Hand-over after the visit to the hosting customer

They are refitting their server rows and need a rack switch, one unit high, with 24 fixed QSFP+ ports and two front bays for later four-port modules. We expect to build 4,000 a year.

**Front**
- Ports to SFF-8436, for transceivers of 1.5 W.
- Each port shows the state of its four lanes.
- A module goes in without opening the case. Its body needs 70 x 28 x 140 mm (width, height, depth).

**Fit**
- One rack unit (44.45 mm) high, between posts 450 mm apart.
- At most 600 mm deep with handles, and 11 kg with the bays empty.
- Their rail kit uses M4 screws in both sides, at 29, 106, 132, 214.5, 315.5, 395.5, 421 and 494 mm from the front face, each at 5.9 and 37.2 mm above the underside. The tips reach up to 6 mm behind the side face.
- Their earth lug takes two M4 screws 16 mm apart.

**Power and air**
- 100 to 240 V through C14 inlets, at most 450 W.
- Air goes from the port side to the rear. Room air reaches 40 °C.
- Vent holes at most 5 mm across.
- Emissions within class A.

**Service**
- It keeps running with one power supply or one fan dead.
- Staff in the rear aisle change either within a minute, under power and without tools. No catch may need more than 30 N.
- Rear management: network and console on RJ45, one SFP, one USB-A.

The customer has failed switches in service now and wants samples early, so please flag anything that will need long testing.

**Design reasoning**

**What one rack unit leaves**

The body is 441 x 520 x 43.7 mm. That leaves 0.75 mm of the rack unit in height and 4.5 mm a side for the rails. Inside, between a 1.21 floor and a 0.91 roof, there is 41.6 mm.

I budget 365 W: switch chip 90, processor 15, transceivers 24 x 1.5 = 36, fans 5 x 15 = 75, and the rest for modules, memory and losses.
- Current: 365 / 12 V = 30 A on the internal bus.
- Air: 365 / (1.13 x 1005 x 15 K) = 0.0214 m³/s, so 21.4 l/s.

**Fitting 24 ports beside two bays**

| Choice | Options | Outcome |
|---|---|---|
| Port rows | One row | 24 x 19 = 456 mm, wider than the case |
| | Two rows stacked on one board face | The upper row's contacts must climb a port's height, a longer path for 10 Gb/s lanes |
| | **Two rows, belly to belly on the board** | Every connector sits directly on a board face |
| Fans | Four | With one dead, each of the rest must move 7.1 l/s, 50% of its free 14.2 l/s |
| | **Five** | 5.4 l/s each, 38% |
| | Six | Leaves 13 mm of rear width for the management ports |
| Supplies | Two that share the load, 200 W each | One alone cannot carry 365 W |
| | **Two of 650 W** | Either runs at 56% |

Four columns of 1 x 3 cages, 62.5 mm apart, take a panel 260.5 mm wide. The bays share the next 175 mm. The main board is 3.2 mm thick and lies at z = 18.5 to 21.7. This leaves air passages of 7.9 mm under the cages and 11.7 mm over them, which the 2 mm light pipes share.

Cages on both faces press into the same board holes. Their pins are 1.4 mm long, so two meet with 0.4 mm between them.

**Rear width**

The first supply divider stands at 13.2 mm. Two supply pitches of 60.2 and five fan pitches of 49 end at 378.6 mm. The remaining 62.4 mm holds the stacked RJ45 pair, the SFP and the USB.

**Getting the air through the chips**

Air enters by 299 hexagonal holes round the panel's top and bottom edges; those in the first and last rows are halves. Each bay's blank has 105 more. Three baffles lead a share to the supplies. To the right of the supplies, two heat sinks 210.5 and 74.5 mm wide nearly fill the width above the board, and a foam strip closes the space below it. Most of the air therefore has to pass the fins. Sprung screws press each sink on its chip: a spring of 0.7 mm wire gives 2.5 N/mm x 5 mm = 13 N.

**Units that come out by thumb**

Each fan has its own carrier, since a common tray would stop all cooling when drawn. The carrier slides between channel dividers with 0.2 mm a side and stops on a floor tab. A steel leaf springs its barb into the divider's window. Moving the barb 0.93 mm takes about 2 N at the leaf's end (E = 193 GPa, I = 7 x 0.76³ / 12 = 0.26 mm⁴), before preload and friction. The leaf stays 1.1 mm clear of the next module's path, and its end leans further away, toward its own fan. Its barb, though, stands 0.02 mm out of the divider's far side, where a module with 0.2 mm of play can catch on it: the barb must rise less.

A supply stops on a tab in its divider and latches in a window there.

**Bays without a frame**

Two of three floor strips with raised wings hold a module's floor down. Its face screws to a corner tab and to a bracket riveted under the cover. This saves a wall between the bays.

Each switch ships with a blank over each bay, since a tool pushed into an open one could short the 30 A bus. The blank uses the module's two screw points, and a lip over the tray's floor holds its lower edge. Its upper corners are notched round the steps of the screw tabs. Both ends are alike, so one piece fits either bay.

**Pieces and processes at 4,000 a year**

| Piece | Count | Material | Process |
|---|---|---|---|
| Tray | 1 | DC01, 1.21, zinc | Turret punch, brake: many holes, few parts |
| Cover | 1 | Galvanised steel 0.91, paint | Turret punch, brake |
| Port panel | 1 | Same, masked behind the gasket | Progressive die, last flange on the brake: 299 vents and 96 lamp holes are too many single hits |
| End cap | 1 | Same | Progressive die |
| Bay blank | 2 | Same, with a bare back | Progressive die |
| Centre bracket | 1 | DC01, 1.52, nickel | Progressive die, then tapped |
| Guides, baffles, dividers | 3, 3, 8 | Galvanised steel 0.91 | Progressive die |
| Cage shells, walls, floors | 8, 16, 8 | Nickel silver 0.3 | Progressive die; lanced flaps need springy strip |
| Light pipes | 8 | Clear PC | Injection moulding, with draft on the legs |
| Heat sinks | 2 | Aluminium 6063 | Sawn, skived, drilled: plain straight fins |
| Fan carriers, latches | 5, 5 | Stainless 304 | Progressive die |
| Fan handles | 5 | PC-ABS | Injection moulding; legs lean 3° |
| Sink springs | 10 | Stainless 304 | Coiled |
| Boards | 2 | FR4, 10 and 6 layers | Laminated, drilled, reflowed |
| Gasket, insulator | 1, 1 | Conductive foam, PC film | Steel-rule die |

Screws in the case's outer faces are flush. A common 90° head would need a countersink (5.5 - 3.3) / 2 = 1.1 mm deep in 0.91 sheet. I take 120° heads, which need 0.64 mm.

**Bought parts**

Fans, supplies with their latches and C14 inlets, chips, memory and drive, all connectors, the foam strip, standoffs, clinch nuts, screws and rivets.

**Order of assembly**

1. Press standoffs and nuts into the tray. Rivet the dividers, screw in the guides, stick down film and foam.
2. Solder both boards. Press the cages into the main board and stake the light pipes.
3. Screw down the fan board, then the main board above it, which plugs into it.
4. Fit sinks, springs and shoulder screws.
5. Push the port panel with its gasket over the cages, then fit the end cap.
6. Rivet bracket and baffles to the cover, lower it and screw it down. Screw a blank over each bay.
7. Slide in fan modules and supplies.

**Check against the brief**

| Target | Verdict |
|---|---|
| 24 SFF-8436 ports | Missed as yet: the cages fit, with 18.7 x 8.8 mm inside for an 18.35 x 8.5 module, but the data lanes are still to be laid |
| Four lane lamps a port | Missed as yet: all 96 have their holes and light pipes, but they can show no lane's state until the data lanes and the processor's buses are laid |
| Module body 70 x 28 x 140, case closed | Met as drawn: 70.4 between the wings, 30.8 from wings to corner tab, 161 to the connector. Whether the 0.4 mm spare in width covers the guides' tolerances has to be worked out |
| 1U, posts 450, depth 600 | Met: 43.7, 441, and 542 over the supply handles |
| 11 kg | Met: 9.7 kg, with both blanks |
| Rail kit | Met: 32 threads. The fan board's edge lies exactly 6 mm behind the right face, where a tip at full reach would touch it at three of them. A round notch 3 mm deep at each leaves the tip 1 mm clear |
| Earth lug | Met: two M4 threads, 16 apart |
| 100 to 240 V, C14, 450 W | Met: 365 W; even with all of it drawn at 12 V, supplies of 82% efficiency would stay within 450 |
| One supply dead | Met by rating: 650 W against 365 W. The board's copper at 30 A is to be tested |
| One fan dead | To be tested; the air that flows back through the dead fan, which has no flap, is still to be worked out |
| Air from port side to rear | Met: vents in the port panel and blanks, fans at the rear |
| Room air at 40 °C, transceivers of 1.5 W | To be tested |
| Vents 5 mm | Met: 4.6 across corners on port panel, blanks and fan modules. The supplies are ordered with round 4 mm holes, since 4 mm squares measure 5.7 across corners; with 21% less open area, their cooling needs a new test |
| Class A | To be tested; a conductive gasket seals the cages to the panel, which is masked there because paint would insulate it. The blanks' bare backs touch the nickel-plated bracket |
| Swap in a minute, 30 N | To be tested; a few newtons expected |
| Management ports | Missed as yet: the sockets are there, two RJ45, one SFP and one USB-A, but the processor's buses are still to be laid |
| 4,000 a year | Met by the processes above: 4,000 / 250 days = 16 trays and 16 covers a day for the turret punch |

Long tests, to start on the first samples: copper at 30 A, latch wear. Full load at 40 °C, with a fan dead and then with a supply dead, must wait for the data lanes and the processor's buses, as must class A and any sample meant to replace a failed switch.

**Weak spots**

- About two thirds of the port panel's 3,400 mm² of vents lies on the top and underside of its nose. A close neighbour in the rack nearly shuts it and leaves some 1,100. The blanks add 2 x 105 x 13.9 = 2,900 mm², but their air misses the cages. Test the air flow in a full rack, with the blanks fitted.
- The faces of modules must take in air too. That is missed as yet; the area has to be worked out.
- The cages have no heat sinks. Transceivers of 3.5 W might reach 70 °C, an estimate still to be tested.
- While a blank is off, a tool pushed into the bay can short the 30 A bus. The blank must stay on until its module goes in. The hazard stays open: each bay's feed needs a switch that only a seated module closes. Rack brackets come with the customer's kit.
- The 120° screws are not a common standard type, and the M3 thread collars in 0.91 sheet have walls of only about 0.45 mm. A maker for the screws must be found and the collars' stripping torque measured.
- The boards carry power and management copper. The 10 Gb/s lanes and the processor's buses still have to be laid; their layers, impedance and losses have to be worked out.

**Still to come**

The model that follows still lacks the 10 Gb/s lanes, the processor's buses, the air intakes in the module faces, the switch in each bay's feed and the lower barb on the fan latches.

design.py (build123d, millimetres) builds the pieces and their assembly, and ends with product, the parts list, where each made piece names the folder of its shop programs. Its other words: bodies: what moves as one, the first standing still; joins: how the copies of a body hold; joints: a tree, each at 0 in the pose drawn; after: joints that move first; stops: copies that meet at the end of a range; cables: drawn only; order: each copy with the way it comes from, and how far; show: about six seconds of the product at work; comes_out: pulls right out; flexes: a piece that bends as the hinge; limbs: a latch, tab or flap that bends as part of its piece; yearly: how many are made in a year; spec: the ratings, loads, sizes and flows of such a product; tools: tool points with their payload. Part 1 of 2:

FILE: design.py
"""1U switch: 24 QSFP+ ports, two expansion bays, five fan modules and two supplies."""

from math import cos, pi, radians, sin, sqrt, tan

from build123d import *


# Case. x runs from the left side, y from the port face.
WIDTH, DEPTH, HEIGHT = 441, 520, 43.7
SKIN, FLOOR, BEND_R, K_FACTOR = 0.91, 1.21, 0.8, 0.38
ROOF = HEIGHT - SKIN
CORNER = BEND_R + SKIN
NOSE, SEAM = 13, 0.3  # port panel and end cap stand ahead of the cover
WALL_TOP = 41.8
COLLAR, JOGGLE = {3: 1, 4: 1.3}, 1.6  # height of M3 and M4 collars; run of a step of one thickness
SINK_ANGLE = 120
SCREW_SINK, SCREW_HOLE = 5.5, 3.3
RIVET, RIVET_SINK, RIVET_HOLE, CLINCH_HOLE = 2.4, 4.8, 2.5, 4.2
RACK_YS, RACK_HOLE = (29, 106, 132, 214.5, 315.5, 395.5, 421, 494), 5.5
UPPER_Z = 37.2
RACK_LOW_Z, SCREW_LOW_Z = 5.9, 5.4
SIDE_SCREW_YS = (19.7, 178, 333.5, 486)
NOSE_SCREW_Y, NOSE_SCREW_ZS = 7.3, (9.2, 34.5)
LIP_END, LIP_SCREW_Y, LIP_SCREW_XS = 21, 16.6, (7.7, 132.4, 257)
SIDE_WINDOW_Y, SIDE_WINDOW_Z, SIDE_WINDOW = 508, 19, (4, 11.5)
EARTH_Y, EARTH_PITCH, EARTH_WINDOW = 458, 16, (28, 12)  # lug seat on the left side

# Ports: SFF-8436 cages in threes, belly to belly on the main board.
BOARD_Z, BOARD_T = 18.5, 3.2
BOARD_TOP, BOARD_MID = BOARD_Z + BOARD_T, BOARD_Z + BOARD_T / 2
CAGE_XS = [36.5 + 62.5 * i for i in range(4)]
CAGE_GAPS = [(a + b) / 2 for a, b in zip(CAGE_XS, CAGE_XS[1:])]
PORT_PITCH, PORT_H, CAGE_T = 19, 8.8, 0.3
PORT_XS = (-PORT_PITCH, 0, PORT_PITCH)
CAGE_W, CAGE_H = 3 * PORT_PITCH + CAGE_T, PORT_H + 2 * CAGE_T
STOP_Y, STOP_W, STOP_DROP = 47.5, 10, 1.4
CAGE_L = STOP_Y + 10.4 + 2 * CAGE_T
FLAP_TIP_Y, FLAP_L, FLAP_W, FLAP_RISE = STOP_Y - 29.9, 10, 1.9, 3.3
FLAP_ZS = (3.35, 5.75)
CONNECTOR_Y, CONNECTOR = STOP_Y - 2.9, (18.2, 12.8, 5.35)
SLOT_Z = CAGE_T + 3  # middle of the connector's card slot
UNDERCUT_W, UNDERCUT_END, UNDERCUT_TOP = 15.4, STOP_Y + 4, SLOT_Z - 1.9  # under the connector's nose
PIN_YS, PIN_W, PIN_L, PIN_HOLE = (10, 24, 38, 53), 1.1, 1.4, 1
LOCK_YS, LOCK_W = (8, 30, 52), 3
WINDOW, WINDOW_RISE = (58, 10.2), 6.5
LAMP_XS = [port + 4.1 * (i - 1.5) for port in PORT_XS for i in range(4)]
LAMP_HOLE, LAMP_RISE, LED_Y = 1.5, 15.1, 62
PIPE, PIPE_POSTS = 2, ((-9.5, 70), (28.5, 68))
STUD, STUD_HOLE, STUD_HEAD = 1.9, 2.1, (3.1, 1.1)
ESD_AT, ESD_HOLE = (5.2, 4.7), 4
VENT_AF, VENT_PITCH, VENT_X, VENT_START = 4, 5, 8, -1.4
VENT_STEP = VENT_PITCH * sqrt(3)
# Honeycomb rows round the bend: (row, first column, holes, the part of the hexagon that is cut)
TOP_VENTS = [(-1, 0, 26, (0, 1)), (0, 0.5, 25, (-1, 1)), (1, 0, 26, (-1, 1)),
             (2, 0.5, 28, (-1, 1)), (3, 0, 29, (-1, 1)), (4, 0.5, 28, (-1, 0))]
LOW_VENTS = [(0, 1, 27, (0, 1)), (1, 0.5, 28, (-1, 1)), (2, 1, 27, (-1, 1)),
             (3, 0.5, 28, (-1, 1)), (4, 1, 27, (-1, 0))]

BAY_X, BAY_W = 348, 87.5
PANEL_W, CAP_X = BAY_X - BAY_W, BAY_X + BAY_W
BAY_SCREW_Z, BAY_SCREW_IN, BAY_SCREW_OUT = 38.2, 6, 82
TAB_Z, TAB_END, RELIEF_X = (34.2, 41.9), BAY_SCREW_OUT - 3.2, PANEL_W - 3
BRACKET_T, BRACKET_W, BRACKET_END, BRACKET_LOW = 1.52, 20, 46, 35
BRACKET_RIVETS = ((-6, 19), (6, 19), (0, 40))
BLANK_X, BLANK_W, BLANK_NOTCH_X, BLANK_VENT_Z = (BAY_SCREW_IN + BAY_SCREW_OUT) / 2, 86.4, 41, 18.5
GUIDE_Y, GUIDE_W, GUIDE_WEB, GUIDE_LIFT, GUIDE_SIDE = 86.5, 15.6, 6.8, 1.3, 86
GUIDE_L, GUIDE_SCREW = 128, 37.5
BAY_END = 165
BAY_CONNECTORS = [(BAY_X + s * BAY_W / 2, BAY_END - 4) for s in (-1, 1)]
BAY_PINS, BAY_PIN_HOLE = [(2.5 * (i - 5.5), y) for y in (20, 16, 13, 10) for i in range(12)], 0.7
BAFFLE_XS, BAFFLE_RIVET_YS = (6, 66.5, 127), (177, 202.5, 244)
BAFFLE_YS, BAFFLE_WEB, BAFFLE_LOW = (172.5, 248), 5, 25

# Rear bays. The dividers stand under the cover's rear screws
SUPPLY, SUPPLY_FLANGE, SUPPLY_WALL_Y = (50.5, 265, 40), 9.2, 248.5
SUPPLY_WALL_XS = [13.2 + 60.2 * i for i in range(3)]
SUPPLY_XS = [x + 0.25 + SUPPLY[0] / 2 for x in SUPPLY_WALL_XS[:2]]
SUPPLY_END, CARD_Z, SUPPLY_RIVET_YS = DEPTH - SUPPLY[1], 8.5, (262, 385, 508)
SUPPLY_STOP, SUPPLY_LIP, CATCH_PLAY = (18, 4, 29), 4.5, 0.7
LATCH_ROOT, LATCH_Y, LATCH_Z, LATCH_WINDOW = -50, 506, 30, (8, 10)
INLET, INLET_X, INLET_Z = (27.5, 19.5, 20), -7, 12
FAN_PITCH, FAN_FLANGE, FAN_WALL_Y, FAN_RIVET_YS = 49, 7.2, 448, (458, 508)
FAN_WALL_XS = [SUPPLY_WALL_XS[-1] + FAN_PITCH * (i + 1) for i in range(5)]
FAN_XS = [x - (FAN_PITCH + FAN_FLANGE) / 2 for x in FAN_WALL_XS]
FLANGE_HOLE, REAR_SCREW_Y, WALL_END = 4.6, 513, DEPTH - FLOOR - 0.2
CARRIER_T, CARRIER_R, CARRIER_W, CARRIER_H, CARRIER_L = 0.61, 0.61, 41.4, 41.2, 74
FAN, FAN_L, FAN_HOLES, FAN_Z = 40, 56, 32, 21  # 40 mm fan, holes 32 apart
WEB_X = (FAN_PITCH + FAN_FLANGE) / 2 - SKIN  # from a fan's middle to the face that its latch presses on
EAR_X, FAN_STOP, FAN_STOP_X, LUG_L = WEB_X - 0.5, (6, 3), 14, 3
LEAF_T, LEAF_W, LEAF_ROOT, LEAF_SWING = 0.76, 7, -45, 4
LEAF_X = WEB_X - LEAF_T / 2
BARB_W, BARB_L, BARB_RISE, BARB_Y = 3.5, 6, 9, -20
HANDLE_T, HANDLE_SPAN, HANDLE_OUT, HANDLE_W = 3, 23, 20, 8
HANDLE_LEAN = 3  # of the legs; the mould's halves shut on each other at this angle
PLUG, PLUG_Z = (10, 5), 11.8
FAN_SOCKET_Y = DEPTH - CARRIER_L - 3.5

# Boards and cooling
BOARD_OUTLINE = [(4.5, 3), (254.5, 3), (254.5, BAY_END), (436.5, BAY_END), (436.5, 395),
                 (139, 395), (139, 246), (4.5, 246)]
BOARD_SCREWS = ([(x, 74) for x in (9.5, *CAGE_GAPS, 249.5)] + [(x, 160) for x in (10, 130, 249)]
                + [(x, 228) for x in (10, 69, 129)] + [(x, 172) for x in (268, BAY_X, 428)]
                + [(x, 368) for x in (146, 290, 430)])
FAN_BOARD_Z, FAN_BOARD_T = 6, 1.6
FAN_BOARD_TOP = FAN_BOARD_Z + FAN_BOARD_T
RJ45_X, SFP_X, USB_X = 390, 408.5, 426
SFP_Y, USB_Y = DEPTH - 48.75, DEPTH - 13  # the cage's innermost pins; the socket's contacts
SFP_PEGS = [(SFP_X + s * 4.8, SFP_Y + 6.2) for s in (-1, 1)]  # INF-8074
USB_LEGS = [(USB_X + s * 6.57, USB_Y + 2.71) for s in (-1, 1)]  # USB type A
SFP_NOTCH = [(SFP_X + x, y) for x, y in ((8, 516), (8, 513), (-8, 513), (-8, 516))]  # for an INF-8074 module's latch
FAN_BOARD_OUTLINE = [(139, 376), (435, 376), (435, 516), *SFP_NOTCH, (380, 516), (380, 442), (139, 442)]
FAN_BOARD_SCREWS = [(145, 383), (179, 436), (277, 436), (375, 436), (429, 383), (429, 462), (386, 490)]
RAIL_TIPS, RAIL_NOTCH = [(WIDTH - 6, y) for y in RACK_YS if y > 376], 6  # rail screws at full reach
STACK_AT = (290, 386)
CHIP_Y, CHIP_H = 250, 3.3
SWITCH_X, SWITCH_CHIP, CPU_X, CPU_CHIP = 245, 45, 394, 27
SINK_Z = BOARD_TOP + CHIP_H  # a film of thermal compound lies between lid and sink, undrawn
SINK_L, SINK_BASE, SINK_LEDGE, SINK_SCREW_Y = 100, 4, 12, 44
FIN_T, FIN_PITCH, FIN_H, SWITCH_FINS, CPU_FINS = 0.5, 2, 13, 106, 38
SWITCH_SCREW_XS, CPU_SCREW_XS = (-84, 0, 84), (-28, 28)
SHOULDER_D, SHOULDER_L, SINK_HOLE = 4, 16, 4.5
SPRING_D, SPRING_WIRE, SPRING_L = 6.2, 0.7, BOARD_TOP + SHOULDER_L - SINK_Z - SINK_BASE
MEMORY_AT, DRIVE_AT = (385, 338), (185, 330)
MEMORY, DRIVE = (67.6, 30), (30, 51)  # SO-DIMM and mSATA cards
DAM_AT, DAM = (286, 280), (303, 15, BOARD_Z - FLOOR)
GASKET_T, GASKET_SQUEEZE, INSULATOR_T = 2, 0.9, 0.5

BASE = (Align.CENTER, Align.CENTER, Align.MIN)
HANG = (Align.CENTER, Align.CENTER, Align.MAX)
CUT = Mode.SUBTRACT
RIGHT, LEFT, DOWN, FRONT, REAR = Rot(0, 90, 0), Rot(0, -90, 0), Rot(180, 0, 0), Rot(90, 0, 0), Rot(-90, 0, 0)
BELLY = Rot(0, 180, 0)


def on_sides(spots):
    return [Pos(x, y, z) * turn for x, turn in ((0, LEFT), (WIDTH, RIGHT)) for y, z in spots]


def under(places, depth):
    return [place * Pos(0, 0, -depth) for place in places]


# A fastener's place lies on the outer face, with z pointing out of the case.
RACK_THREADS = on_sides([(y, z) for y in RACK_YS for z in (RACK_LOW_Z, UPPER_Z)])
EARTH_THREADS = [Pos(0, EARTH_Y + s * EARTH_PITCH / 2, HEIGHT / 2) * LEFT for s in (-1, 1)]
SIDE_SCREWS = on_sides([(SIDE_SCREW_YS[0], UPPER_Z)] + [(y, SCREW_LOW_Z) for y in SIDE_SCREW_YS])
NOSE_SCREWS = on_sides([(NOSE_SCREW_Y, z) for z in NOSE_SCREW_ZS])
LIP_SCREWS = [Pos(x, LIP_SCREW_Y, HEIGHT) for x in LIP_SCREW_XS]
CHIN_SCREWS = [Pos(x, LIP_SCREW_Y, 0) * DOWN for x in CAGE_GAPS]
REAR_SCREWS = [Pos(x - FLANGE_HOLE, REAR_SCREW_Y, HEIGHT) for x in [SUPPLY_WALL_XS[1], *FAN_WALL_XS[::2]]]
GUIDE_SCREWS = [Pos(BAY_X + i * GUIDE_SIDE, GUIDE_Y + s * GUIDE_SCREW, 0) * DOWN for i in (-1, 0, 1) for s in (-1, 1)]
GUIDE_THREADS = [Pos(0, s * GUIDE_SCREW) * DOWN for s in (-1, 1)]
BAFFLE_RIVETS = [Pos(x, y, HEIGHT) for x in BAFFLE_XS for y in BAFFLE_RIVET_YS]
CENTRE_RIVETS = [Pos(BAY_X + x, y, HEIGHT) for x, y in BRACKET_RIVETS]
FLOOR_RIVETS = [Pos(x - FLANGE_HOLE, y, 0) * DOWN
                for xs, ys in ((SUPPLY_WALL_XS, SUPPLY_RIVET_YS), (FAN_WALL_XS, FAN_RIVET_YS)) for x in xs for y in ys]
LEFT_TAB = Pos(BAY_X - BAY_SCREW_OUT, SKIN, BAY_SCREW_Z) * FRONT
RIGHT_TAB = Pos(BAY_X + BAY_SCREW_OUT, SKIN, BAY_SCREW_Z) * FRONT
BLANK_SCREWS = [Pos(BAY_X + s * x, 0, BAY_SCREW_Z) * FRONT for s in (-1, 1) for x in (BAY_SCREW_IN, BAY_SCREW_OUT)]
DIVIDER_TOP = Pos(-FLANGE_HOLE, REAR_SCREW_Y, ROOF)
SUPPLY_STOP_AT = Pos(-SKIN / 2, SUPPLY_END - SKIN / 2, SUPPLY_STOP[2]) * RIGHT
FAN_STOPS = [Pos(x + FAN_STOP_X, DEPTH - CARRIER_L + LUG_L - FLOOR / 2, FLOOR / 2) * Rot(0, 0, 180) for x in FAN_XS]
BARB_AT = Pos(LEAF_X, BARB_Y, FAN_Z) * RIGHT
SINK_SCREWS = [(at + x, CHIP_Y + s * SINK_SCREW_Y)
               for at, xs in ((SWITCH_X, SWITCH_SCREW_XS), (CPU_X, CPU_SCREW_XS)) for x in xs for s in (-1, 1)]
CAGES = [Pos(x, 0, z) * turn for x in CAGE_XS for z, turn in ((BOARD_TOP, Rot(0, 0, 0)), (BOARD_Z, BELLY))]
CAGE_PINS = [((i - 1.5) * PORT_PITCH, y) for i in range(4) for y in PIN_YS]
FANS = [Pos(x, DEPTH, FLOOR) for x in FAN_XS]
FAN_SCREWS = [(x * FAN_HOLES / 2, FAN_Z + z * FAN_HOLES / 2) for z in (-1, 1) for x in (-1, 1)]


def across(x):
    """Sketch plane with y to the right and z up; it extrudes toward +x."""
    return Plane.YZ.offset(x)


def along(y):
    """Sketch plane with x to the right and z up; it extrudes toward -y."""
    return Plane.XZ.offset(-y)


def block(xs, ys, zs, mode=Mode.ADD):
    with Locations((sum(xs) / 2, sum(ys) / 2, sum(zs) / 2)):
        Box(abs(xs[1] - xs[0]), abs(ys[1] - ys[0]), abs(zs[1] - zs[0]), mode=mode)


def both(size, middle=0):
    return middle - size / 2, middle + size / 2


def folded(plane, path, length, t=SKIN, r=BEND_R):
    """A strip of sheet, bent along the middle line path."""
    with BuildPart() as strip:
        with BuildSketch(plane):
            with BuildLine():
                FilletPolyline(path, radius=r + t / 2)
            trace(line_width=t)
        extrude(amount=length, dir=plane.z_dir)
    return strip.part


def holes(places, d, t):
    with Locations(*places):
        Cylinder(d / 2, t, align=HANG, mode=CUT)


def collars(places, d, t):
    """Extruded and tapped holes."""
    with Locations(*places):
        Cylinder((d + t) / 2, t + COLLAR[d], align=HANG)
    holes(places, d, t + COLLAR[d])


def sink_depth(d, hole):
    return (d - hole) / 2 / tan(radians(SINK_ANGLE / 2))


def countersinks(places, d, hole, t):
    holes(places, hole, t)
    with Locations(*places):
        Cone(hole / 2, d / 2, sink_depth(d, hole), align=HANG, mode=CUT)


def lances(places, w, length, rise, t):
    """Tabs cut on three sides. A place is the root, in mid sheet; the tab runs along y and rises to z."""
    with Locations(*places):
        Box(w, length, t, align=(Align.CENTER, Align.MIN, Align.CENTER), mode=CUT)
        Cylinder(t / 2, w, rotation=(0, 90, 0))
    with Locations(*[place * Rot(rise, 0, 0) for place in places]):
        Box(w - 0.1, length, t, align=(Align.CENTER, Align.MIN, Align.CENTER))


def make_tray():
    mid = SKIN + FLOOR / 2
    rear_x = (FAN_WALL_XS[-1] + 0.4, WIDTH - 4.2)
    notch = DEPTH - 4
    with BuildPart() as tray:
        add(folded(along(DEPTH), [(mid, WALL_TOP), (mid, FLOOR / 2), (WIDTH - mid, FLOOR / 2),
                                  (WIDTH - mid, WALL_TOP)], DEPTH - NOSE, FLOOR))
        for x in (mid, WIDTH - mid):
            block(both(FLOOR, x), (2.2, NOSE), (4, WALL_TOP))  # tongues for port panel and end cap
        # Management panel; its wings bear on the last divider and on the side wall
        block((rear_x[1], WIDTH), (WALL_END, DEPTH), (0, HEIGHT), CUT)
        block((rear_x[0] - 2, WIDTH), (notch, DEPTH), (0, 4), CUT)
        add(folded(across(rear_x[0]), [(notch, FLOOR / 2), (DEPTH - FLOOR / 2, FLOOR / 2),
                                       (DEPTH - FLOOR / 2, ROOF - 0.2)], rear_x[1] - rear_x[0], FLOOR))
        for xs, low in (((FAN_WALL_XS[-1] - 0.8, rear_x[0]), 30), ((rear_x[1], WIDTH - SKIN - 0.5), 4.5)):
            block(xs, (DEPTH - FLOOR, DEPTH), (low, ROOF - 0.2))
        for x, w, h in REAR_WINDOWS:
            block(both(w, x), (notch, DEPTH), (FAN_BOARD_TOP - 0.3, FAN_BOARD_TOP - 0.3 + h), CUT)
        lances(FAN_STOPS, *FAN_STOP, 90, FLOOR)
        collars(under(RACK_THREADS + EARTH_THREADS, SKIN), 4, FLOOR)
        collars(under(NOSE_SCREWS, SKIN), 3, FLOOR)
        holes(under(SIDE_SCREWS, SKIN), CLINCH_HOLE, FLOOR)
        countersinks(CHIN_SCREWS + GUIDE_SCREWS, SCREW_SINK, SCREW_HOLE, FLOOR)
        countersinks(FLOOR_RIVETS, RIVET_SINK, RIVET_HOLE, FLOOR)
        holes([Pos(x, y, FLOOR) for x, y in BOARD_SCREWS + SINK_SCREWS + FAN_BOARD_SCREWS], CLINCH_HOLE, FLOOR)
    return tray.part


def make_cover():
    mid = SKIN / 2
    with BuildPart() as cover:
        add(folded(along(DEPTH), [(mid, SEAM), (mid, HEIGHT - mid), (WIDTH - mid, HEIGHT - mid),
                                  (WIDTH - mid, SEAM)], DEPTH - NOSE))
        holes(RACK_THREADS, RACK_HOLE, SKIN)
        countersinks(SIDE_SCREWS + LIP_SCREWS + REAR_SCREWS, SCREW_SINK, SCREW_HOLE, SKIN)
        countersinks(BAFFLE_RIVETS + CENTRE_RIVETS, RIVET_SINK, RIVET_HOLE, SKIN)
        block((WIDTH - SKIN, WIDTH), both(SIDE_WINDOW[0], SIDE_WINDOW_Y), both(SIDE_WINDOW[1], SIDE_WINDOW_Z), CUT)
        block((0, SKIN), both(EARTH_WINDOW[0], EARTH_Y), both(EARTH_WINDOW[1], HEIGHT / 2), CUT)
    return cover.part


def vent(row, part):
    """A hexagonal hole as it lies round a bend whose axis is x."""
    allowance = pi / 2 * (BEND_R + K_FACTOR * SKIN)
    middle = VENT_START + row * VENT_PITCH / 2
    start, end = (middle + side * VENT_AF / 2 for side in part)
    stations = {start, middle, end} | {s for s in (0, allowance / 2, allowance) if start < s < end}
    with BuildPart() as hole:
        for s in sorted(stations):
            in_bend = min(max(s, 0), allowance)
            with BuildSketch(Plane(Rot(-90 * in_bend / allowance, 0, 0) * Pos(0, -BEND_R - SKIN / 2, s - in_bend))):
                Rectangle(2 * (VENT_AF - abs(s - middle)) / sqrt(3), SKIN + 0.6)
        loft(ruled=True)
    return hole.part


def lip(outer, inner):
    """Middle line of a panel flange that steps in behind cover or tray."""
    step = JOGGLE * abs(inner - outer) / SKIN
    return [(SKIN / 2, HEIGHT / 2), (SKIN / 2, outer), (NOSE - 0.6 - step, outer), (NOSE - 0.6, inner), (LIP_END, inner)]


def screw_tab(root, step, tip):
    """A tab that steps back by one thickness, so that a module's face lies flush."""
    way = 1 if tip > root else -1
    path = [(root, SKIN / 2), (step, SKIN / 2), (step + way * JOGGLE, 1.5 * SKIN), (tip, 1.5 * SKIN)]
    return folded(Plane.XY.offset(TAB_Z[0]), path, TAB_Z[1] - TAB_Z[0])

def make_port_panel():
    mid, lip_x = SKIN / 2, 3.6
    with BuildPart() as panel:
        for outer, inner in ((HEIGHT - mid, ROOF - mid), (mid, FLOOR + mid)):
            path = lip(outer, inner)
            add(folded(across(lip_x), path, RELIEF_X - lip_x))
            add(folded(across(CORNER), path[:2] + [(9.5, outer)], lip_x - CORNER))
            add(folded(across(RELIEF_X), [(CORNER + 0.3, outer)] + path[2:], PANEL_W - RELIEF_X))
            block((0.2, CORNER), (CORNER + 0.3, 9.5), both(SKIN, outer))
        add(folded(Plane.XY.offset(lip_x), [(lip_x, mid), (mid, mid), (mid, NOSE - SEAM)], HEIGHT - 2 * lip_x))
        add(folded(Plane.XY.offset(CORNER), [(RELIEF_X, mid), (PANEL_W - mid, mid), (PANEL_W - mid, 9.5)],
                   TAB_Z[0] - 1.2 - CORNER))
        block((PANEL_W - SKIN, PANEL_W), (9.5, NOSE - SEAM), (3.5, TAB_Z[0] - 1.2))
        add(screw_tab(RELIEF_X, PANEL_W - 1, BAY_X - TAB_END))
        collars(under(LIP_SCREWS, SKIN) + under(CHIN_SCREWS, FLOOR) + [LEFT_TAB], 3, SKIN)
        countersinks(NOSE_SCREWS[:2], SCREW_SINK, SCREW_HOLE, SKIN)
        with BuildSketch(along(SKIN)):
            with Locations([(x, BOARD_MID + s * WINDOW_RISE) for x in CAGE_XS for s in (-1, 1)]):
                Rectangle(*WINDOW)
            with Locations([(x + dx, BOARD_MID + s * LAMP_RISE) for x in CAGE_XS for dx in LAMP_XS for s in (-1, 1)]):
                Circle(LAMP_HOLE / 2)
            with Locations(ESD_AT):
                Circle(ESD_HOLE / 2)  # takes a wrist strap's plug
        extrude(amount=SKIN, mode=CUT)
        honeycomb = []
        for rows, z, turn in ((TOP_VENTS, HEIGHT - CORNER, Rot(0, 0, 0)), (LOW_VENTS, CORNER, BELLY)):
            for row, first, count, part in rows:
                hole = vent(row, part)
                honeycomb += [Pos(VENT_X + (first + i) * VENT_STEP, CORNER, z) * turn * hole for i in range(count)]
        add(honeycomb, mode=CUT)
    return panel.part

def make_end_cap():
    mid, end = SKIN / 2, NOSE - SEAM
    with BuildPart() as cap:
        add(folded(Plane.XY, [(CAP_X, mid), (WIDTH - mid, mid), (WIDTH - mid, end)], HEIGHT - CORNER))
        add(folded(across(CAP_X), [(mid, HEIGHT / 2), (mid, HEIGHT - mid), (end, HEIGHT - mid)], WIDTH - CORNER - CAP_X))
        block((CAP_X, WIDTH - 0.2), (CORNER + 0.3, end), (ROOF, HEIGHT))
        add(screw_tab(CAP_X, CAP_X - 0.5, BAY_X + TAB_END))
        collars([RIGHT_TAB], 3, SKIN)
        countersinks(NOSE_SCREWS[2:], SCREW_SINK, SCREW_HOLE, SKIN)
    return cap.part


def make_bay_blank():
    """Closes an empty bay; its lip lies on the tray's floor, its upper corners clear the steps of the screw tabs"""
    mid, screw_x = SKIN / 2, (BAY_SCREW_OUT - BAY_SCREW_IN) / 2
    path = lip(mid, FLOOR + mid)[:0:-1] + [(mid, HEIGHT - mid), (NOSE - SEAM, HEIGHT - mid)]
    with BuildPart() as blank:
        add(folded(across(-BLANK_W / 2), path, BLANK_W))
        for s in (-1, 1):
            block((s * BLANK_NOTCH_X, s * BLANK_W / 2), (0, CORNER), (TAB_Z[0] - 0.2, TAB_Z[1] + 0.3), CUT)
        countersinks([Pos(s * screw_x, 0, BAY_SCREW_Z) * FRONT for s in (-1, 1)], SCREW_SINK, SCREW_HOLE, SKIN)
        with BuildSketch(along(SKIN)):
            with Locations([(i * VENT_STEP / 2, BLANK_VENT_Z + j * VENT_PITCH / 2)
                            for i in range(-9, 10) for j in range(-5, 6) if (i + j) % 2 == 0]):
                RegularPolygon(VENT_AF / 2, 6, major_radius=False)
        extrude(amount=SKIN, mode=CUT)
    return blank.part


def make_centre_bracket():
    t = BRACKET_T
    face, top, side, corner = SKIN + t / 2, ROOF - t / 2, (BRACKET_W - t) / 2, BEND_R + t
    with BuildPart() as bracket:
        add(folded(across(corner - BRACKET_W / 2), [(face, BRACKET_LOW), (face, top), (BRACKET_END, top)],
                   BRACKET_W - 2 * corner, t))
        block(both(BRACKET_W), (SKIN + corner + 0.3, BRACKET_END), (ROOF - t, ROOF))
        add(folded(Plane.XY.offset(BRACKET_LOW), [(-side, 11), (-side, face), (side, face), (side, 11)],
                   ROOF - corner - BRACKET_LOW, t))
        chamfer(bracket.edges().filter_by(Axis.X).group_by(Axis.Z)[0].group_by(Axis.Y)[-1], 3.5)
        holes([Pos(s * BAY_SCREW_IN, SKIN, BAY_SCREW_Z) * FRONT for s in (-1, 1)], 3, t)
        holes([Pos(x, y, ROOF) for x, y in BRACKET_RIVETS], RIVET_HOLE, t)
    return bracket.part


def make_guide(wings):
    """A module's floor slides under the raised wings."""
    low, high, web = SKIN / 2, SKIN / 2 + GUIDE_LIFT, GUIDE_WEB / 2
    wing = [(web, low), (web + JOGGLE, high), (GUIDE_W / 2, high)]
    left = [(-x, z) for x, z in wing[::-1]] if wings == 2 else [(-web, low)]
    with BuildPart() as guide:
        add(folded(along(GUIDE_L / 2), left + wing, GUIDE_L))
        chamfer([e for e in guide.edges().filter_by(Axis.Z) if abs(e.center().X) > GUIDE_W / 2 - 0.1], 2)
        collars(GUIDE_THREADS, 3, SKIN)
    return guide.part


def make_centre_guide():
    return make_guide(2)


def make_side_guide():
    return make_guide(1)


def make_baffle():
    """Leads cool air to a supply's inlet"""
    with BuildPart() as baffle:
        add(folded(along(BAFFLE_YS[1]), [(-3, ROOF - SKIN / 2), (BAFFLE_WEB, ROOF - SKIN / 2), (BAFFLE_WEB, BAFFLE_LOW)],
                   BAFFLE_YS[1] - BAFFLE_YS[0]))
        holes([Pos(0, y, ROOF) for y in BAFFLE_RIVET_YS], RIVET_HOLE, SKIN)
    return baffle.part


def divider(flange, ys, rivet_ys, drop=0):
    """A channel between two rear bays; x = 0 is the web's outer face."""
    web, low, high = -SKIN / 2, FLOOR + SKIN / 2, ROOF - SKIN / 2
    top = [(-flange - web, high), (-flange - web, high - drop)] if drop else [(-flange, high)]
    with BuildPart() as channel:
        add(folded(along(ys[1]), [(-flange, low), (web, low), (web, high), *top], ys[1] - ys[0]))
        holes([Pos(-FLANGE_HOLE, y, FLOOR + SKIN) for y in rivet_ys], RIVET_HOLE, SKIN)
        collars([DIVIDER_TOP], 3, SKIN)
    return channel.part


def make_fan_divider():
    with BuildPart() as wall:
        add(divider(FAN_FLANGE, (FAN_WALL_Y, WALL_END), FAN_RIVET_YS))
        seat = DEPTH + BARB_Y + BARB_L + CATCH_PLAY
        block((-SKIN, 0), (seat - BARB_L - 2, seat), both(BARB_W + 2, FLOOR + FAN_Z), CUT)  # latch seat
    return wall.part


def make_supply_divider():
    web, end = -SKIN / 2, DEPTH - CORNER - 1
    with BuildPart() as wall:
        add(divider(SUPPLY_FLANGE, (SUPPLY_WALL_Y, end), SUPPLY_RIVET_YS, SUPPLY_LIP))  # the lip guides a supply
        add(folded(Plane.XY.offset(FLOOR + CORNER), [(web, end), (web, DEPTH + web), (-SUPPLY_FLANGE, DEPTH + web)],
                   ROOF - FLOOR - 2 * CORNER))
        lances([SUPPLY_STOP_AT], *SUPPLY_STOP[:2], 90, SKIN)
        block((-SKIN, 0), (LATCH_Y - LATCH_WINDOW[0], LATCH_Y), both(LATCH_WINDOW[1], LATCH_Z), CUT)  # latch seat
        with Locations([(SKIN / 2 - SUPPLY_FLANGE, y, UPPER_Z) for y in RACK_YS if y > SUPPLY_WALL_Y]):
            Box(SKIN, RACK_HOLE, RACK_HOLE, mode=CUT)  # the rack screws' tips pass the lip
    return wall.part


def flap(x, z, turn):
    return Pos(x, FLAP_TIP_Y - FLAP_L * cos(radians(FLAP_RISE)), z) * turn


SHELL_FLAPS = [flap(-1.5 * PORT_PITCH, FLAP_ZS[0], RIGHT), flap(1.5 * PORT_PITCH, FLAP_ZS[1], LEFT)]
WALL_FLAPS = [flap(0, FLAP_ZS[0], RIGHT), flap(0, FLAP_ZS[1], LEFT)]
SHELL_STOPS = [Pos(x, STOP_Y + CAGE_T / 2, CAGE_H - CAGE_T / 2) * BELLY for x in PORT_XS]
CAGE_WALL_END = CAGE_L - 2 * CAGE_T - 0.3


def cage_pins(xs):
    """Press-fit pins; the eye lets each one spring in its hole."""
    for x in xs:
        with Locations([(x, y, CAGE_T) for y in PIN_YS]):
            Box(CAGE_T, PIN_W, PIN_L + CAGE_T, align=HANG)
        with Locations([(x, y, -0.1) for y in PIN_YS]):
            Box(CAGE_T, 0.3, 0.9, align=HANG, mode=CUT)


def make_cage_shell():
    """Roof, sides and back of three SFF-8436 ports; z = 0 is the board's face."""
    t, side, top, back = CAGE_T, 1.5 * PORT_PITCH, CAGE_H - CAGE_T / 2, CAGE_L - CAGE_T / 2
    with BuildPart() as shell:
        add(folded(along(CAGE_WALL_END), [(-side, t), (-side, top), (side, top), (side, t)], CAGE_WALL_END, t, t))
        add(folded(across(2 * t - CAGE_W / 2), [(CAGE_WALL_END, top), (back, top), (back, 0)], CAGE_W - 4 * t, t, t))
        cage_pins((-side, side))
        with Locations([(s * PORT_PITCH / 2, y, top) for s in (-1, 1) for y in LOCK_YS]):
            Box(t + 0.1, LOCK_W + 0.1, t, mode=CUT)
        lances(SHELL_FLAPS, FLAP_W, FLAP_L, FLAP_RISE, t)
        lances(SHELL_STOPS, STOP_W, STOP_DROP + t / 2, 90, t)
    return shell.part


def make_cage_wall():
    with BuildPart() as wall:
        block(both(CAGE_T), (0, CAGE_WALL_END), (CAGE_T, CAGE_H - CAGE_T))
        with Locations([(0, y, CAGE_H) for y in LOCK_YS]):
            Box(CAGE_T, LOCK_W, CAGE_T, align=HANG)
        cage_pins([0])
        lances(WALL_FLAPS, FLAP_W, FLAP_L, FLAP_RISE, CAGE_T)
    return wall.part


def make_cage_floor():
    with BuildPart() as floor:
        with BuildSketch():
            Rectangle(CAGE_W, CONNECTOR_Y - 2, align=(Align.CENTER, Align.MIN))
            with Locations(CAGE_PINS):
                Rectangle(CAGE_T + 0.2, PIN_W + 0.1, mode=CUT)
        extrude(amount=CAGE_T)
    return floor.part


def make_qsfp_connector():
    w, length, h = CONNECTOR
    with BuildPart() as connector:
        block(both(w), (0, length), (0, h))
        block(both(16.6), (0, 6.5), both(1.2, SLOT_Z), CUT)  # SFF-8436 card slot
        # Room for an SFF-8436 module's lower shell, down to the port's floor
        block(both(UNDERCUT_W), (0, UNDERCUT_END - CONNECTOR_Y), (CAGE_T, UNDERCUT_TOP), CUT)
    return connector.part


PIPE_LOW = BOARD_MID + LAMP_RISE - BOARD_TOP - PIPE / 2


def make_light_pipe(staked=True):
    """Twelve pipes, each with a mirror over its LED; two studs are heat-staked behind the board"""
    top, head, high = PIPE_LOW + PIPE, *STUD_HEAD
    with BuildPart() as pipes:
        with BuildSketch(*[across(x - PIPE / 2) for x in LAMP_XS]):
            Polygon((SKIN + 0.2, PIPE_LOW), (LED_Y + PIPE / 2, PIPE_LOW), (LED_Y + PIPE / 2, PIPE_LOW + 0.4),
                    (LED_Y - PIPE / 2 + 0.4, top), (SKIN + 0.2, top), align=None)
        extrude(amount=PIPE)
        for y, end in ((6, LAMP_XS[-1]), (50, PIPE_POSTS[1][0] + PIPE / 2)):
            block((LAMP_XS[0], end), both(PIPE, y), (PIPE_LOW, top))
        for x, y in PIPE_POSTS:
            block(both(PIPE, x), (50, y + 2.5), (PIPE_LOW, top))
        with Locations([(x, y, PIPE_LOW) for x, y in PIPE_POSTS]):
            Cylinder(1.7, PIPE, align=BASE)
            Cone(1.45, 1.7, PIPE_LOW, align=HANG)
        with Locations([(x, y, 0) for x, y in PIPE_POSTS]):
            Cylinder(STUD / 2, BOARD_T + (0 if staked else high * (head / STUD) ** 2), align=HANG)
        if staked:
            with Locations([(x, y, -BOARD_T) for x, y in PIPE_POSTS]):
                Cylinder(head / 2, high, align=HANG)
        for spots, end in (([(x, LED_Y) for x in LAMP_XS], 1.5), ([(s * PORT_PITCH / 2, 6) for s in (-1, 1)], CAGE_H)):
            with BuildSketch(Plane.XY.offset(PIPE_LOW)):
                with Locations(spots):
                    Rectangle(PIPE, PIPE)
            extrude(amount=end - PIPE_LOW, taper=1)
    return pipes.part


def make_port_gasket():
    """Conductive foam on the port panel; the cages squeeze its webs by 26 to 36%"""
    with BuildPart() as gasket:
        with BuildSketch():
            with Locations((sum(CAGE_XS) / 4, 0)):
                Rectangle(CAGE_XS[-1] - CAGE_XS[0] + CAGE_W + 5, BOARD_T + 2 * CAGE_H + 5)
            with Locations([(x, s * (BOARD_T + CAGE_H) / 2) for x in CAGE_XS for s in (-1, 1)]):
                Rectangle(CAGE_W - 2 * GASKET_SQUEEZE, CAGE_H - 2 * GASKET_SQUEEZE, mode=CUT)
        extrude(amount=GASKET_T)
    return gasket.part


def board(outline, t, drills):
    with BuildPart() as laminate:
        with BuildSketch() as shape:
            Polygon(*outline, align=None)
            fillet(shape.vertices(), 1)
            for d, spots in drills:
                with Locations(spots):
                    Circle(d / 2, mode=CUT)
        extrude(amount=t)
    return laminate.part


PIN_HOLES = [(x + dx, y) for x in CAGE_XS for dx, y in CAGE_PINS]
STUD_HOLES = [(x + s * dx, y) for x in CAGE_XS for dx, y in PIPE_POSTS for s in (-1, 1)]


def make_main_board():
    bay_holes = [(x + dx, y + dy) for x, y in BAY_CONNECTORS for dx, dy in BAY_PINS]
    return board(BOARD_OUTLINE, BOARD_T, [(3.2, BOARD_SCREWS + SINK_SCREWS), (PIN_HOLE, PIN_HOLES),
                                          (STUD_HOLE, STUD_HOLES), (BAY_PIN_HOLE, bay_holes)])


def make_fan_board():
    return board(FAN_BOARD_OUTLINE, FAN_BOARD_T, [(3.2, FAN_BOARD_SCREWS), (1.55, SFP_PEGS), (2.3, USB_LEGS),
                                                  (RAIL_NOTCH, RAIL_TIPS)])


def make_insulator():
    """Lies under the fan board's leads"""
    with BuildPart() as film:
        with BuildSketch():
            Polygon(*FAN_BOARD_OUTLINE, align=None)
            offset(amount=-2, kind=Kind.INTERSECTION)
            with Locations(FAN_BOARD_SCREWS):
                Rectangle(12, 12, mode=CUT)
        extrude(amount=INSULATOR_T)
    return film.part


def make_air_dam():
    """Foam strip 25 high, drawn as the board squeezes it; it keeps the air from passing underneath"""
    with BuildPart() as dam:
        Box(*DAM, align=BASE)
    return dam.part


def chip(size):
    with BuildPart() as package:
        Box(size, size, CHIP_H / 2, align=BASE)
        Box(size - 3, size - 3, CHIP_H, align=BASE)
    return package.part


def sink_width(fins):
    return (fins - 1) * FIN_PITCH + FIN_T


def heat_sink(fins, screw_xs):
    with BuildPart() as sink:
        Box(sink_width(fins), SINK_L, SINK_BASE, align=BASE)
        with Locations((0, 0, SINK_BASE)), GridLocations(FIN_PITCH, 0, fins, 1):
            Box(FIN_T, SINK_L - 2 * SINK_LEDGE, FIN_H, align=BASE)
        holes([Pos(x, s * SINK_SCREW_Y, SINK_BASE) for x in screw_xs for s in (-1, 1)], SINK_HOLE, SINK_BASE)
    return sink.part


def make_switch_sink():
    return heat_sink(SWITCH_FINS, SWITCH_SCREW_XS)


def make_processor_sink():
    return heat_sink(CPU_FINS, CPU_SCREW_XS)


def make_sink_spring():
    with BuildPart() as spring:
        Cylinder(SPRING_D / 2, SPRING_L, align=BASE)
        Cylinder(SPRING_D / 2 - SPRING_WIRE, SPRING_L, align=BASE, mode=CUT)
    return spring.part


def card_clips(size):
    return [Pos(s * (size[0] / 2 + 0.5), size[1] - 11, 3.5) for s in (-1, 1)]


def make_card(size):
    with BuildPart() as card:
        block(both(size[0]), (0, size[1]), (2.5, 3.5))
        block(both(size[0] - 8), (8, size[1] - 4), (1.3, 4.7))
        holes(card_clips(size), 2, 1)
    return card.part


def make_card_socket(size):
    """A socket whose two spring arms hold the card's edges."""
    with BuildPart() as socket:
        block(both(size[0] + 5), (-3, size[1] - 8), (0, 5))
        block(both(size[0] - 2), (4, size[1]), (0, 5), CUT)
        block(both(size[0]), (0, size[1]), (2.5, 3.5), CUT)
        with Locations(card_clips(size)):
            Cylinder(1, 1, align=HANG)
    return socket.part


def make_bay_connector():
    with BuildPart() as connector:
        block(both(44), (0, 22), (0, 11))
        block(both(28), (0, 9), (1.5, 9.5), CUT)
        with Locations([Pos(s * 18, 0, 5.5) * FRONT for s in (-1, 1)]):
            Cylinder(1.6, 14, align=HANG, mode=CUT)  # for the module's guide pins
            Cone(1.6, 3.2, 1.6, align=HANG, mode=CUT)
        with Locations(BAY_PINS):
            Box(0.3, BAY_PIN_HOLE + 0.2, 2.2, align=HANG)  # eye-of-needle pins, drawn solid
    return connector.part


def make_stack_socket():
    with BuildPart() as socket:
        Box(51, 5, 7.1, align=BASE)
        block(both(49), both(3.2), (1, 7.1), CUT)
    return socket.part


def make_stack_header():
    with BuildPart() as header:
        Box(51, 5, 2.5, align=HANG)
        Box(48.9, 3.1, 8.5, align=HANG)  # forty pins, drawn as one block
    return header.part


RJ45, SFP, USB = (16.4, 25, 26), (14.6, 49.1, 9.5), (13.1, 14, 6.5)
SFP_FLOOR = 0.25
REAR_WINDOWS = [(x, w + 0.6, h + 0.6) for x, (w, _, h) in ((RJ45_X, RJ45), (SFP_X, SFP), (USB_X, USB))]

def make_rj45_jack():
    """Management port over console port, to IEC 60603-7."""
    with BuildPart() as jack:
        block(both(RJ45[0]), (-RJ45[1], 0), (0, RJ45[2]))
        for s in (-1, 1):
            for w, front, low, high in ((11.9, 0, 1.5, 8.3), (6.3, 0, 8.3, 9.8),
                                        (4.06, 0, 9.8, 11.4), (6.3, -3.4, 9.8, 11.4)):
                block(both(w), (-12, front), (RJ45[2] / 2 + s * low, RJ45[2] / 2 + s * high), CUT)
    return jack.part


def make_sfp_cage():
    """INF-8074 cage with its connector."""
    with BuildPart() as cage:
        block(both(SFP[0]), (-SFP[1], 0), (0, SFP[2]))
        block(both(14), (-48.8, 0), (SFP_FLOOR, 9.2), CUT)
        block(both(11.2), (-47.6, -38.4), (0, 5.4))
        block(both(9.4), (-44.4, -38.4), both(1.3, SFP_FLOOR + 2.75), CUT)  # INF-8074 card slot
    return cage.part


def make_usb_socket():
    with BuildPart() as socket:
        block(both(USB[0]), (-USB[1], 0), (0, USB[2]))
        block(both(12.5), (-9, 0), (1.1, 6.2), CUT)  # USB type A
        block(both(11.1), (-9, -0.5), (3.7, 5.5))
    return socket.part


def make_fan_carrier():
    """y = 0 is the grille's outer face, z = 0 the underside"""
    t, r = CARRIER_T, CARRIER_R
    mid, side, flat = t / 2, (CARRIER_W - t) / 2, CARRIER_W - 2 * (t + r)
    walls = (-FAN_L - 4, -t - r - 0.7)
    with BuildPart() as carrier:
        add(folded(across(-flat / 2), [(mid - CARRIER_L, 17), (mid - CARRIER_L, mid), (-mid, mid), (-mid, CARRIER_H)],
                   flat, t, r))
        block((8, flat / 2), (-CARRIER_L, LUG_L - CARRIER_L), (0, 17), CUT)
        block((-flat / 2, -8), (-CARRIER_L, LUG_L - CARRIER_L), (0, 17), CUT)
        add(folded(along(walls[1]), [(-side, CARRIER_H), (-side, mid), (side, mid), (side, CARRIER_H)],
                   walls[1] - walls[0], t, r))
        block((-CARRIER_W / 2, EAR_X), (-t, 0), (t + r + 0.7, CARRIER_H))  # the ear covers the divider's channel
        latch_stop = LEAF_X - LEAF_T / 2 + LEAF_ROOT * tan(radians(LEAF_SWING))
        block((latch_stop, EAR_X), (-t, 0), both(LEAF_W + 0.8, FAN_Z), CUT)
        with BuildSketch(along(0)):
            with Locations([(i * VENT_STEP / 2, FAN_Z + j * VENT_PITCH / 2) for i in range(-4, 5) for j in range(-6, 7)
                            if (i + j) % 2 == 0 and (i * VENT_STEP) ** 2 + (j * VENT_PITCH) ** 2 < 36 ** 2]):
                RegularPolygon(VENT_AF / 2, 6, major_radius=False)
            with Locations(FAN_SCREWS):
                Circle(2.2)
        extrude(amount=t, mode=CUT)
        block(both(PLUG[0] + 0.1), (-CARRIER_L, t - CARRIER_L), both(PLUG[1] + 0.1, PLUG_Z - FLOOR), CUT)
    return carrier.part


def make_fan():
    """Two counter-rotating stages in one frame; the outlet is at z = 0."""
    with BuildPart() as fan:
        with BuildSketch():
            RectangleRounded(FAN, FAN, 2.5)
            Circle(19, mode=CUT)
            Circle(10.5)
            with GridLocations(FAN_HOLES, FAN_HOLES, 2, 2):
                Circle(1.7, mode=CUT)
        extrude(amount=-FAN_L)
        for z, blades, lean in ((-2, 3, 0), (-14, 5, 40), (-42, 5, -40)):
            with Locations((0, 0, z)), PolarLocations(14.5, blades):
                Box(9.6 if lean == 0 else 8.2, 1, 3 if lean == 0 else 9, rotation=(lean, 0, 0))
    return fan.part

def make_fan_handle():
    """A bridge on the two lower fan screws; its feet stand on z = 0"""
    with BuildPart() as handle:
        Box(HANDLE_SPAN, HANDLE_W, HANDLE_OUT, align=BASE)
        draft(handle.faces().filter_by(Axis.X), Plane.XY, HANDLE_LEAN)
        draft(handle.faces().filter_by(Axis.Y), Plane.XY, 1)
        fillet(handle.edges().filter_by(Axis.Y).group_by(Axis.Z)[-1], 4.2)
        with BuildSketch():
            SlotCenterToCenter(FAN_HOLES, HANDLE_W)
        extrude(amount=HANDLE_T, taper=1)
        add(finger_room(), mode=CUT)
        holes([Pos(s * FAN_HOLES / 2, 0, HANDLE_T) for s in (-1, 1)], 4.4, HANDLE_T)
    return handle.part


def finger_room():
    with BuildPart() as room:
        with BuildSketch():
            Rectangle(HANDLE_SPAN - 2 * HANDLE_T, 14)
        extrude(amount=HANDLE_OUT - HANDLE_T, taper=HANDLE_LEAN)
        fillet(room.edges().filter_by(Axis.Y).group_by(Axis.Z)[-1], 1.2)
    return room.part


def make_fan_plug():
    """Snaps into the carrier's lug, whose outer face is y = 0."""
    with BuildPart() as plug:
        block(both(PLUG[0]), (-11, CARRIER_T), both(PLUG[1]))
        chamfer(plug.edges().group_by(Axis.Y)[0], 0.6)
        block(both(PLUG[0] + 2), (CARRIER_T, 5), both(PLUG[1] + 2))
        with BuildSketch(Plane.XY.offset(-1.5)):
            Polygon((-PLUG[0] / 2, -2), (PLUG[0] / 2, -2), (PLUG[0] / 2 + 0.4, 0), (-PLUG[0] / 2 - 0.4, 0), align=None)
        extrude(amount=3)
    return plug.part


def make_fan_socket():
    z = PLUG_Z - FAN_BOARD_TOP
    with BuildPart() as socket:
        block(both(14), (-13, 0), (0, 2 * z))
        block(both(PLUG[0] + 0.1), (-8, 0), both(PLUG[1] + 0.1, z), CUT)
        chamfer(socket.faces().sort_by(Axis.Y)[-1].inner_wires()[0].edges(), 1.1)
    return socket.part


def make_fan_latch():
    """A leaf, spot welded to the carrier's side; a thumb presses its end toward the fan.
    The end leans the same way, clear of the next module as that slides past"""
    root = (CARRIER_W + LEAF_T) / 2
    path = [(root, -FAN_L - 3), (root, LEAF_ROOT), (LEAF_X, -26), (LEAF_X, 10), (LEAF_X - 2.5, 15)]
    with BuildPart() as latch:
        add(folded(Plane.XY.offset(FAN_Z - LEAF_W / 2), path, LEAF_W, LEAF_T, 2))
        block(both(LEAF_T, root), (-FAN_L - 3, LEAF_ROOT - 2), both(20, FAN_Z))
        lances([BARB_AT], BARB_W, BARB_L, BARB_RISE, LEAF_T)
    return latch.part


def make_supply():
    """y = 0 is the face with the mains inlet, z = 0 the underside"""
    w, length, h = SUPPLY
    side, latch = -w / 2, LATCH_Z - FLOOR
    with BuildPart() as supply:
        block(both(w), (-length, 0), (0, h))
        block(both(38), (-length - 10, -length), both(1.57, CARD_Z))
        chamfer(supply.edges().group_by(Axis.Y)[0].filter_by(Axis.X), 0.5)
        block(both(INLET[0], INLET_X), (-INLET[2], 0), both(INLET[1], INLET_Z), CUT)
        for y, xs in ((0, (10, 15, 20)), (4 - length, range(-20, 21, 5))):  # grilles, drawn blind
            holes([Pos(x, y, z) * REAR for x in xs for z in (15, 20, 25, 30, 35)], 4, 4)
        block((-12, 6), (0, 22), (28, 33))  # handle
        block((-9, 3), (0, 18), (28, 33), CUT)
        block((side, side + 5), (LATCH_ROOT, 0), both(10, latch), CUT)  # room for the latch
    return supply.part


def make_supply_inlet():
    """IEC 60320 C14; its mouth is at z = 0."""
    with BuildPart() as inlet:
        Box(*INLET, align=HANG)
        with BuildSketch() as mouth:
            Rectangle(24.25, 16.3)
            chamfer(mouth.vertices().group_by(Axis.Y)[-1], 4.5)
        extrude(amount=-17, mode=CUT)
        for x, y, pin in ((-7, -2, 12), (7, -2, 12), (0, 2, 15)):
            block(both(2, x), both(4, y), (-17, pin - 17))
    return inlet.part


def make_supply_latch():
    """The supply's spring leaf; x = 0 is the supply's side."""
    catch = LATCH_Y - DEPTH - CATCH_PLAY
    with BuildPart() as latch:
        with BuildSketch():
            Polygon((0.6, LATCH_ROOT), (0.6, 14), (0, 14), (0, catch), (-1.8, catch), (-1.8, catch - 1),
                    (0, catch - 6), (0, LATCH_ROOT), align=None)
        extrude(amount=4, both=True)
    return latch.part


def make_supply_socket():
    """Hangs under the main board, whose underside is z = 0."""
    z = FLOOR + CARD_Z - BOARD_Z
    with BuildPart() as socket:
        block(both(43.5), (-24, 0), (z - 4, 0))
        block(both(38.6), (-10, 0), both(2, z), CUT)
        chamfer(socket.faces().sort_by(Axis.Y)[-1].inner_wires()[0].edges(), 1.2)
    return socket.part


def cross_recess(top, size, depth):
    with Locations((0, 0, top)), PolarLocations(0, 2, angular_range=180):
        Box(size, size / 4, depth, align=HANG, mode=CUT)


def make_flush_screw(length):
    with BuildPart() as screw:
        Cone(1.5, SCREW_SINK / 2, sink_depth(SCREW_SINK, 3), align=HANG)
        Cylinder(1.5, length, align=HANG)
        cross_recess(0, 2.6, 1.2)
    return screw.part


def make_pan_screw(d, length, head, high, point=0.3):
    with BuildPart() as screw:
        Cylinder(head / 2, high, align=BASE)
        chamfer(screw.edges().group_by(Axis.Z)[-1], high / 2)
        Cylinder(d / 2, length, align=HANG)
        chamfer(screw.edges().group_by(Axis.Z)[0], point)
        cross_recess(high, head / 2, high / 2)
    return screw.part


def make_shoulder_screw():
    with BuildPart() as screw:
        Cylinder(1.5, 7, align=HANG)
        Cylinder(SHOULDER_D / 2, SHOULDER_L, align=BASE)
        with Locations((0, 0, SHOULDER_L)):
            Cylinder(3.5, 3, align=BASE)
        cross_recess(SHOULDER_L + 3, 3.2, 1.6)
    return screw.part


def make_rivet(grip):
    with BuildPart() as rivet:
        Cone(RIVET / 2, RIVET_SINK / 2, sink_depth(RIVET_SINK, RIVET), align=HANG)
        Cylinder(RIVET / 2, grip, align=HANG)
        with Locations((0, 0, -grip)):
            Cylinder(1.7, 2.8, align=HANG)
        Cylinder(0.6, 1.2, align=HANG, mode=CUT)
    return rivet.part


def make_standoff(length):
    with BuildPart() as standoff:
        Cylinder(CLINCH_HOLE / 2, length, align=BASE)
        Hole(1.5)
    return standoff.part


def make_clinch_nut():
    with BuildPart() as nut:
        Cylinder(3.15, 1.5, align=BASE)
        Cylinder(CLINCH_HOLE / 2, 0.9, align=HANG)
        Hole(1.5)
    return nut.part


if __name__ == "__main__":
    side_guide, baffle, blank = make_side_guide(), make_baffle(), make_bay_blank()
    supply_divider, fan_divider = make_supply_divider(), make_fan_divider()
    shell, wall, floor = make_cage_shell(), make_cage_wall(), make_cage_floor()
    connector, pipe, spring = make_qsfp_connector(), make_light_pipe(), make_sink_spring()
    bay_connector, supply_socket, fan_socket = make_bay_connector(), make_supply_socket(), make_fan_socket()
    carrier, fan, handle, plug = make_fan_carrier(), make_fan(), make_fan_handle(), make_fan_plug()
    fan_latch, supply, inlet, latch = make_fan_latch(), make_supply(), make_supply_inlet(), make_supply_latch()
    case_screw, guide_screw, shoulder_screw = make_flush_screw(5), make_flush_screw(6), make_shoulder_screw()
    board_screw, fan_board_screw = make_pan_screw(3, 8, 5.6, 2.4), make_pan_screw(3, 6, 5.6, 2.4)
    fan_screw = make_pan_screw(4.2, 13, 8, 3.4, 1.6)
    baffle_rivet, bracket_rivet, floor_rivet = (make_rivet(SKIN + t) for t in (SKIN, BRACKET_T, FLOOR))
    tall_standoff, short_standoff, nut = make_standoff(BOARD_Z), make_standoff(FAN_BOARD_Z), make_clinch_nut()
    assembly = Compound(children=[
        Pos() * make_tray(),  # Tray-1
        Pos() * make_cover(),  # Cover-1
        Pos() * make_port_panel(),  # Port panel-1
        Pos() * make_end_cap(),  # End cap-1
        *[Pos(BAY_X + s * BLANK_X, 0) * blank for s in (-1, 1)],  # Bay blank
        Pos(BAY_X, 0) * make_centre_bracket(),  # Centre bracket-1
        Pos(BAY_X, GUIDE_Y, FLOOR) * make_centre_guide(),  # Centre guide-1
        *[Pos(BAY_X + s * GUIDE_SIDE, GUIDE_Y, FLOOR) * Rot(0, 0, 90 + s * 90) * side_guide for s in (-1, 1)],  # Side guide
        *[Pos(x, 0) * baffle for x in BAFFLE_XS],  # Baffle
        *[Pos(x, 0) * supply_divider for x in SUPPLY_WALL_XS],  # Supply divider
        *[Pos(x, 0) * fan_divider for x in FAN_WALL_XS],  # Fan divider
        Pos(0, 0, BOARD_Z) * make_main_board(),  # Main board-1
        *[at * shell for at in CAGES],  # Cage shell
        *[at * Pos(s * PORT_PITCH / 2, 0) * wall for at in CAGES for s in (-1, 1)],  # Cage wall
        *[at * floor for at in CAGES],  # Cage floor
        *[at * Pos(x, CONNECTOR_Y) * connector for at in CAGES for x in PORT_XS],  # QSFP connector
        *[at * pipe for at in CAGES],  # Light pipe
        Pos(0, SKIN + GASKET_T, BOARD_MID) * FRONT * make_port_gasket(),  # Port gasket-1
        Pos(SWITCH_X, CHIP_Y, BOARD_TOP) * chip(SWITCH_CHIP),  # Switch chip-1
        Pos(CPU_X, CHIP_Y, BOARD_TOP) * chip(CPU_CHIP),  # Processor-1
        Pos(SWITCH_X, CHIP_Y, SINK_Z) * make_switch_sink(),  # Switch heat sink-1
        Pos(CPU_X, CHIP_Y, SINK_Z) * make_processor_sink(),  # Processor heat sink-1
        *[Pos(x, y, SINK_Z + SINK_BASE) * spring for x, y in SINK_SCREWS],  # Sink spring
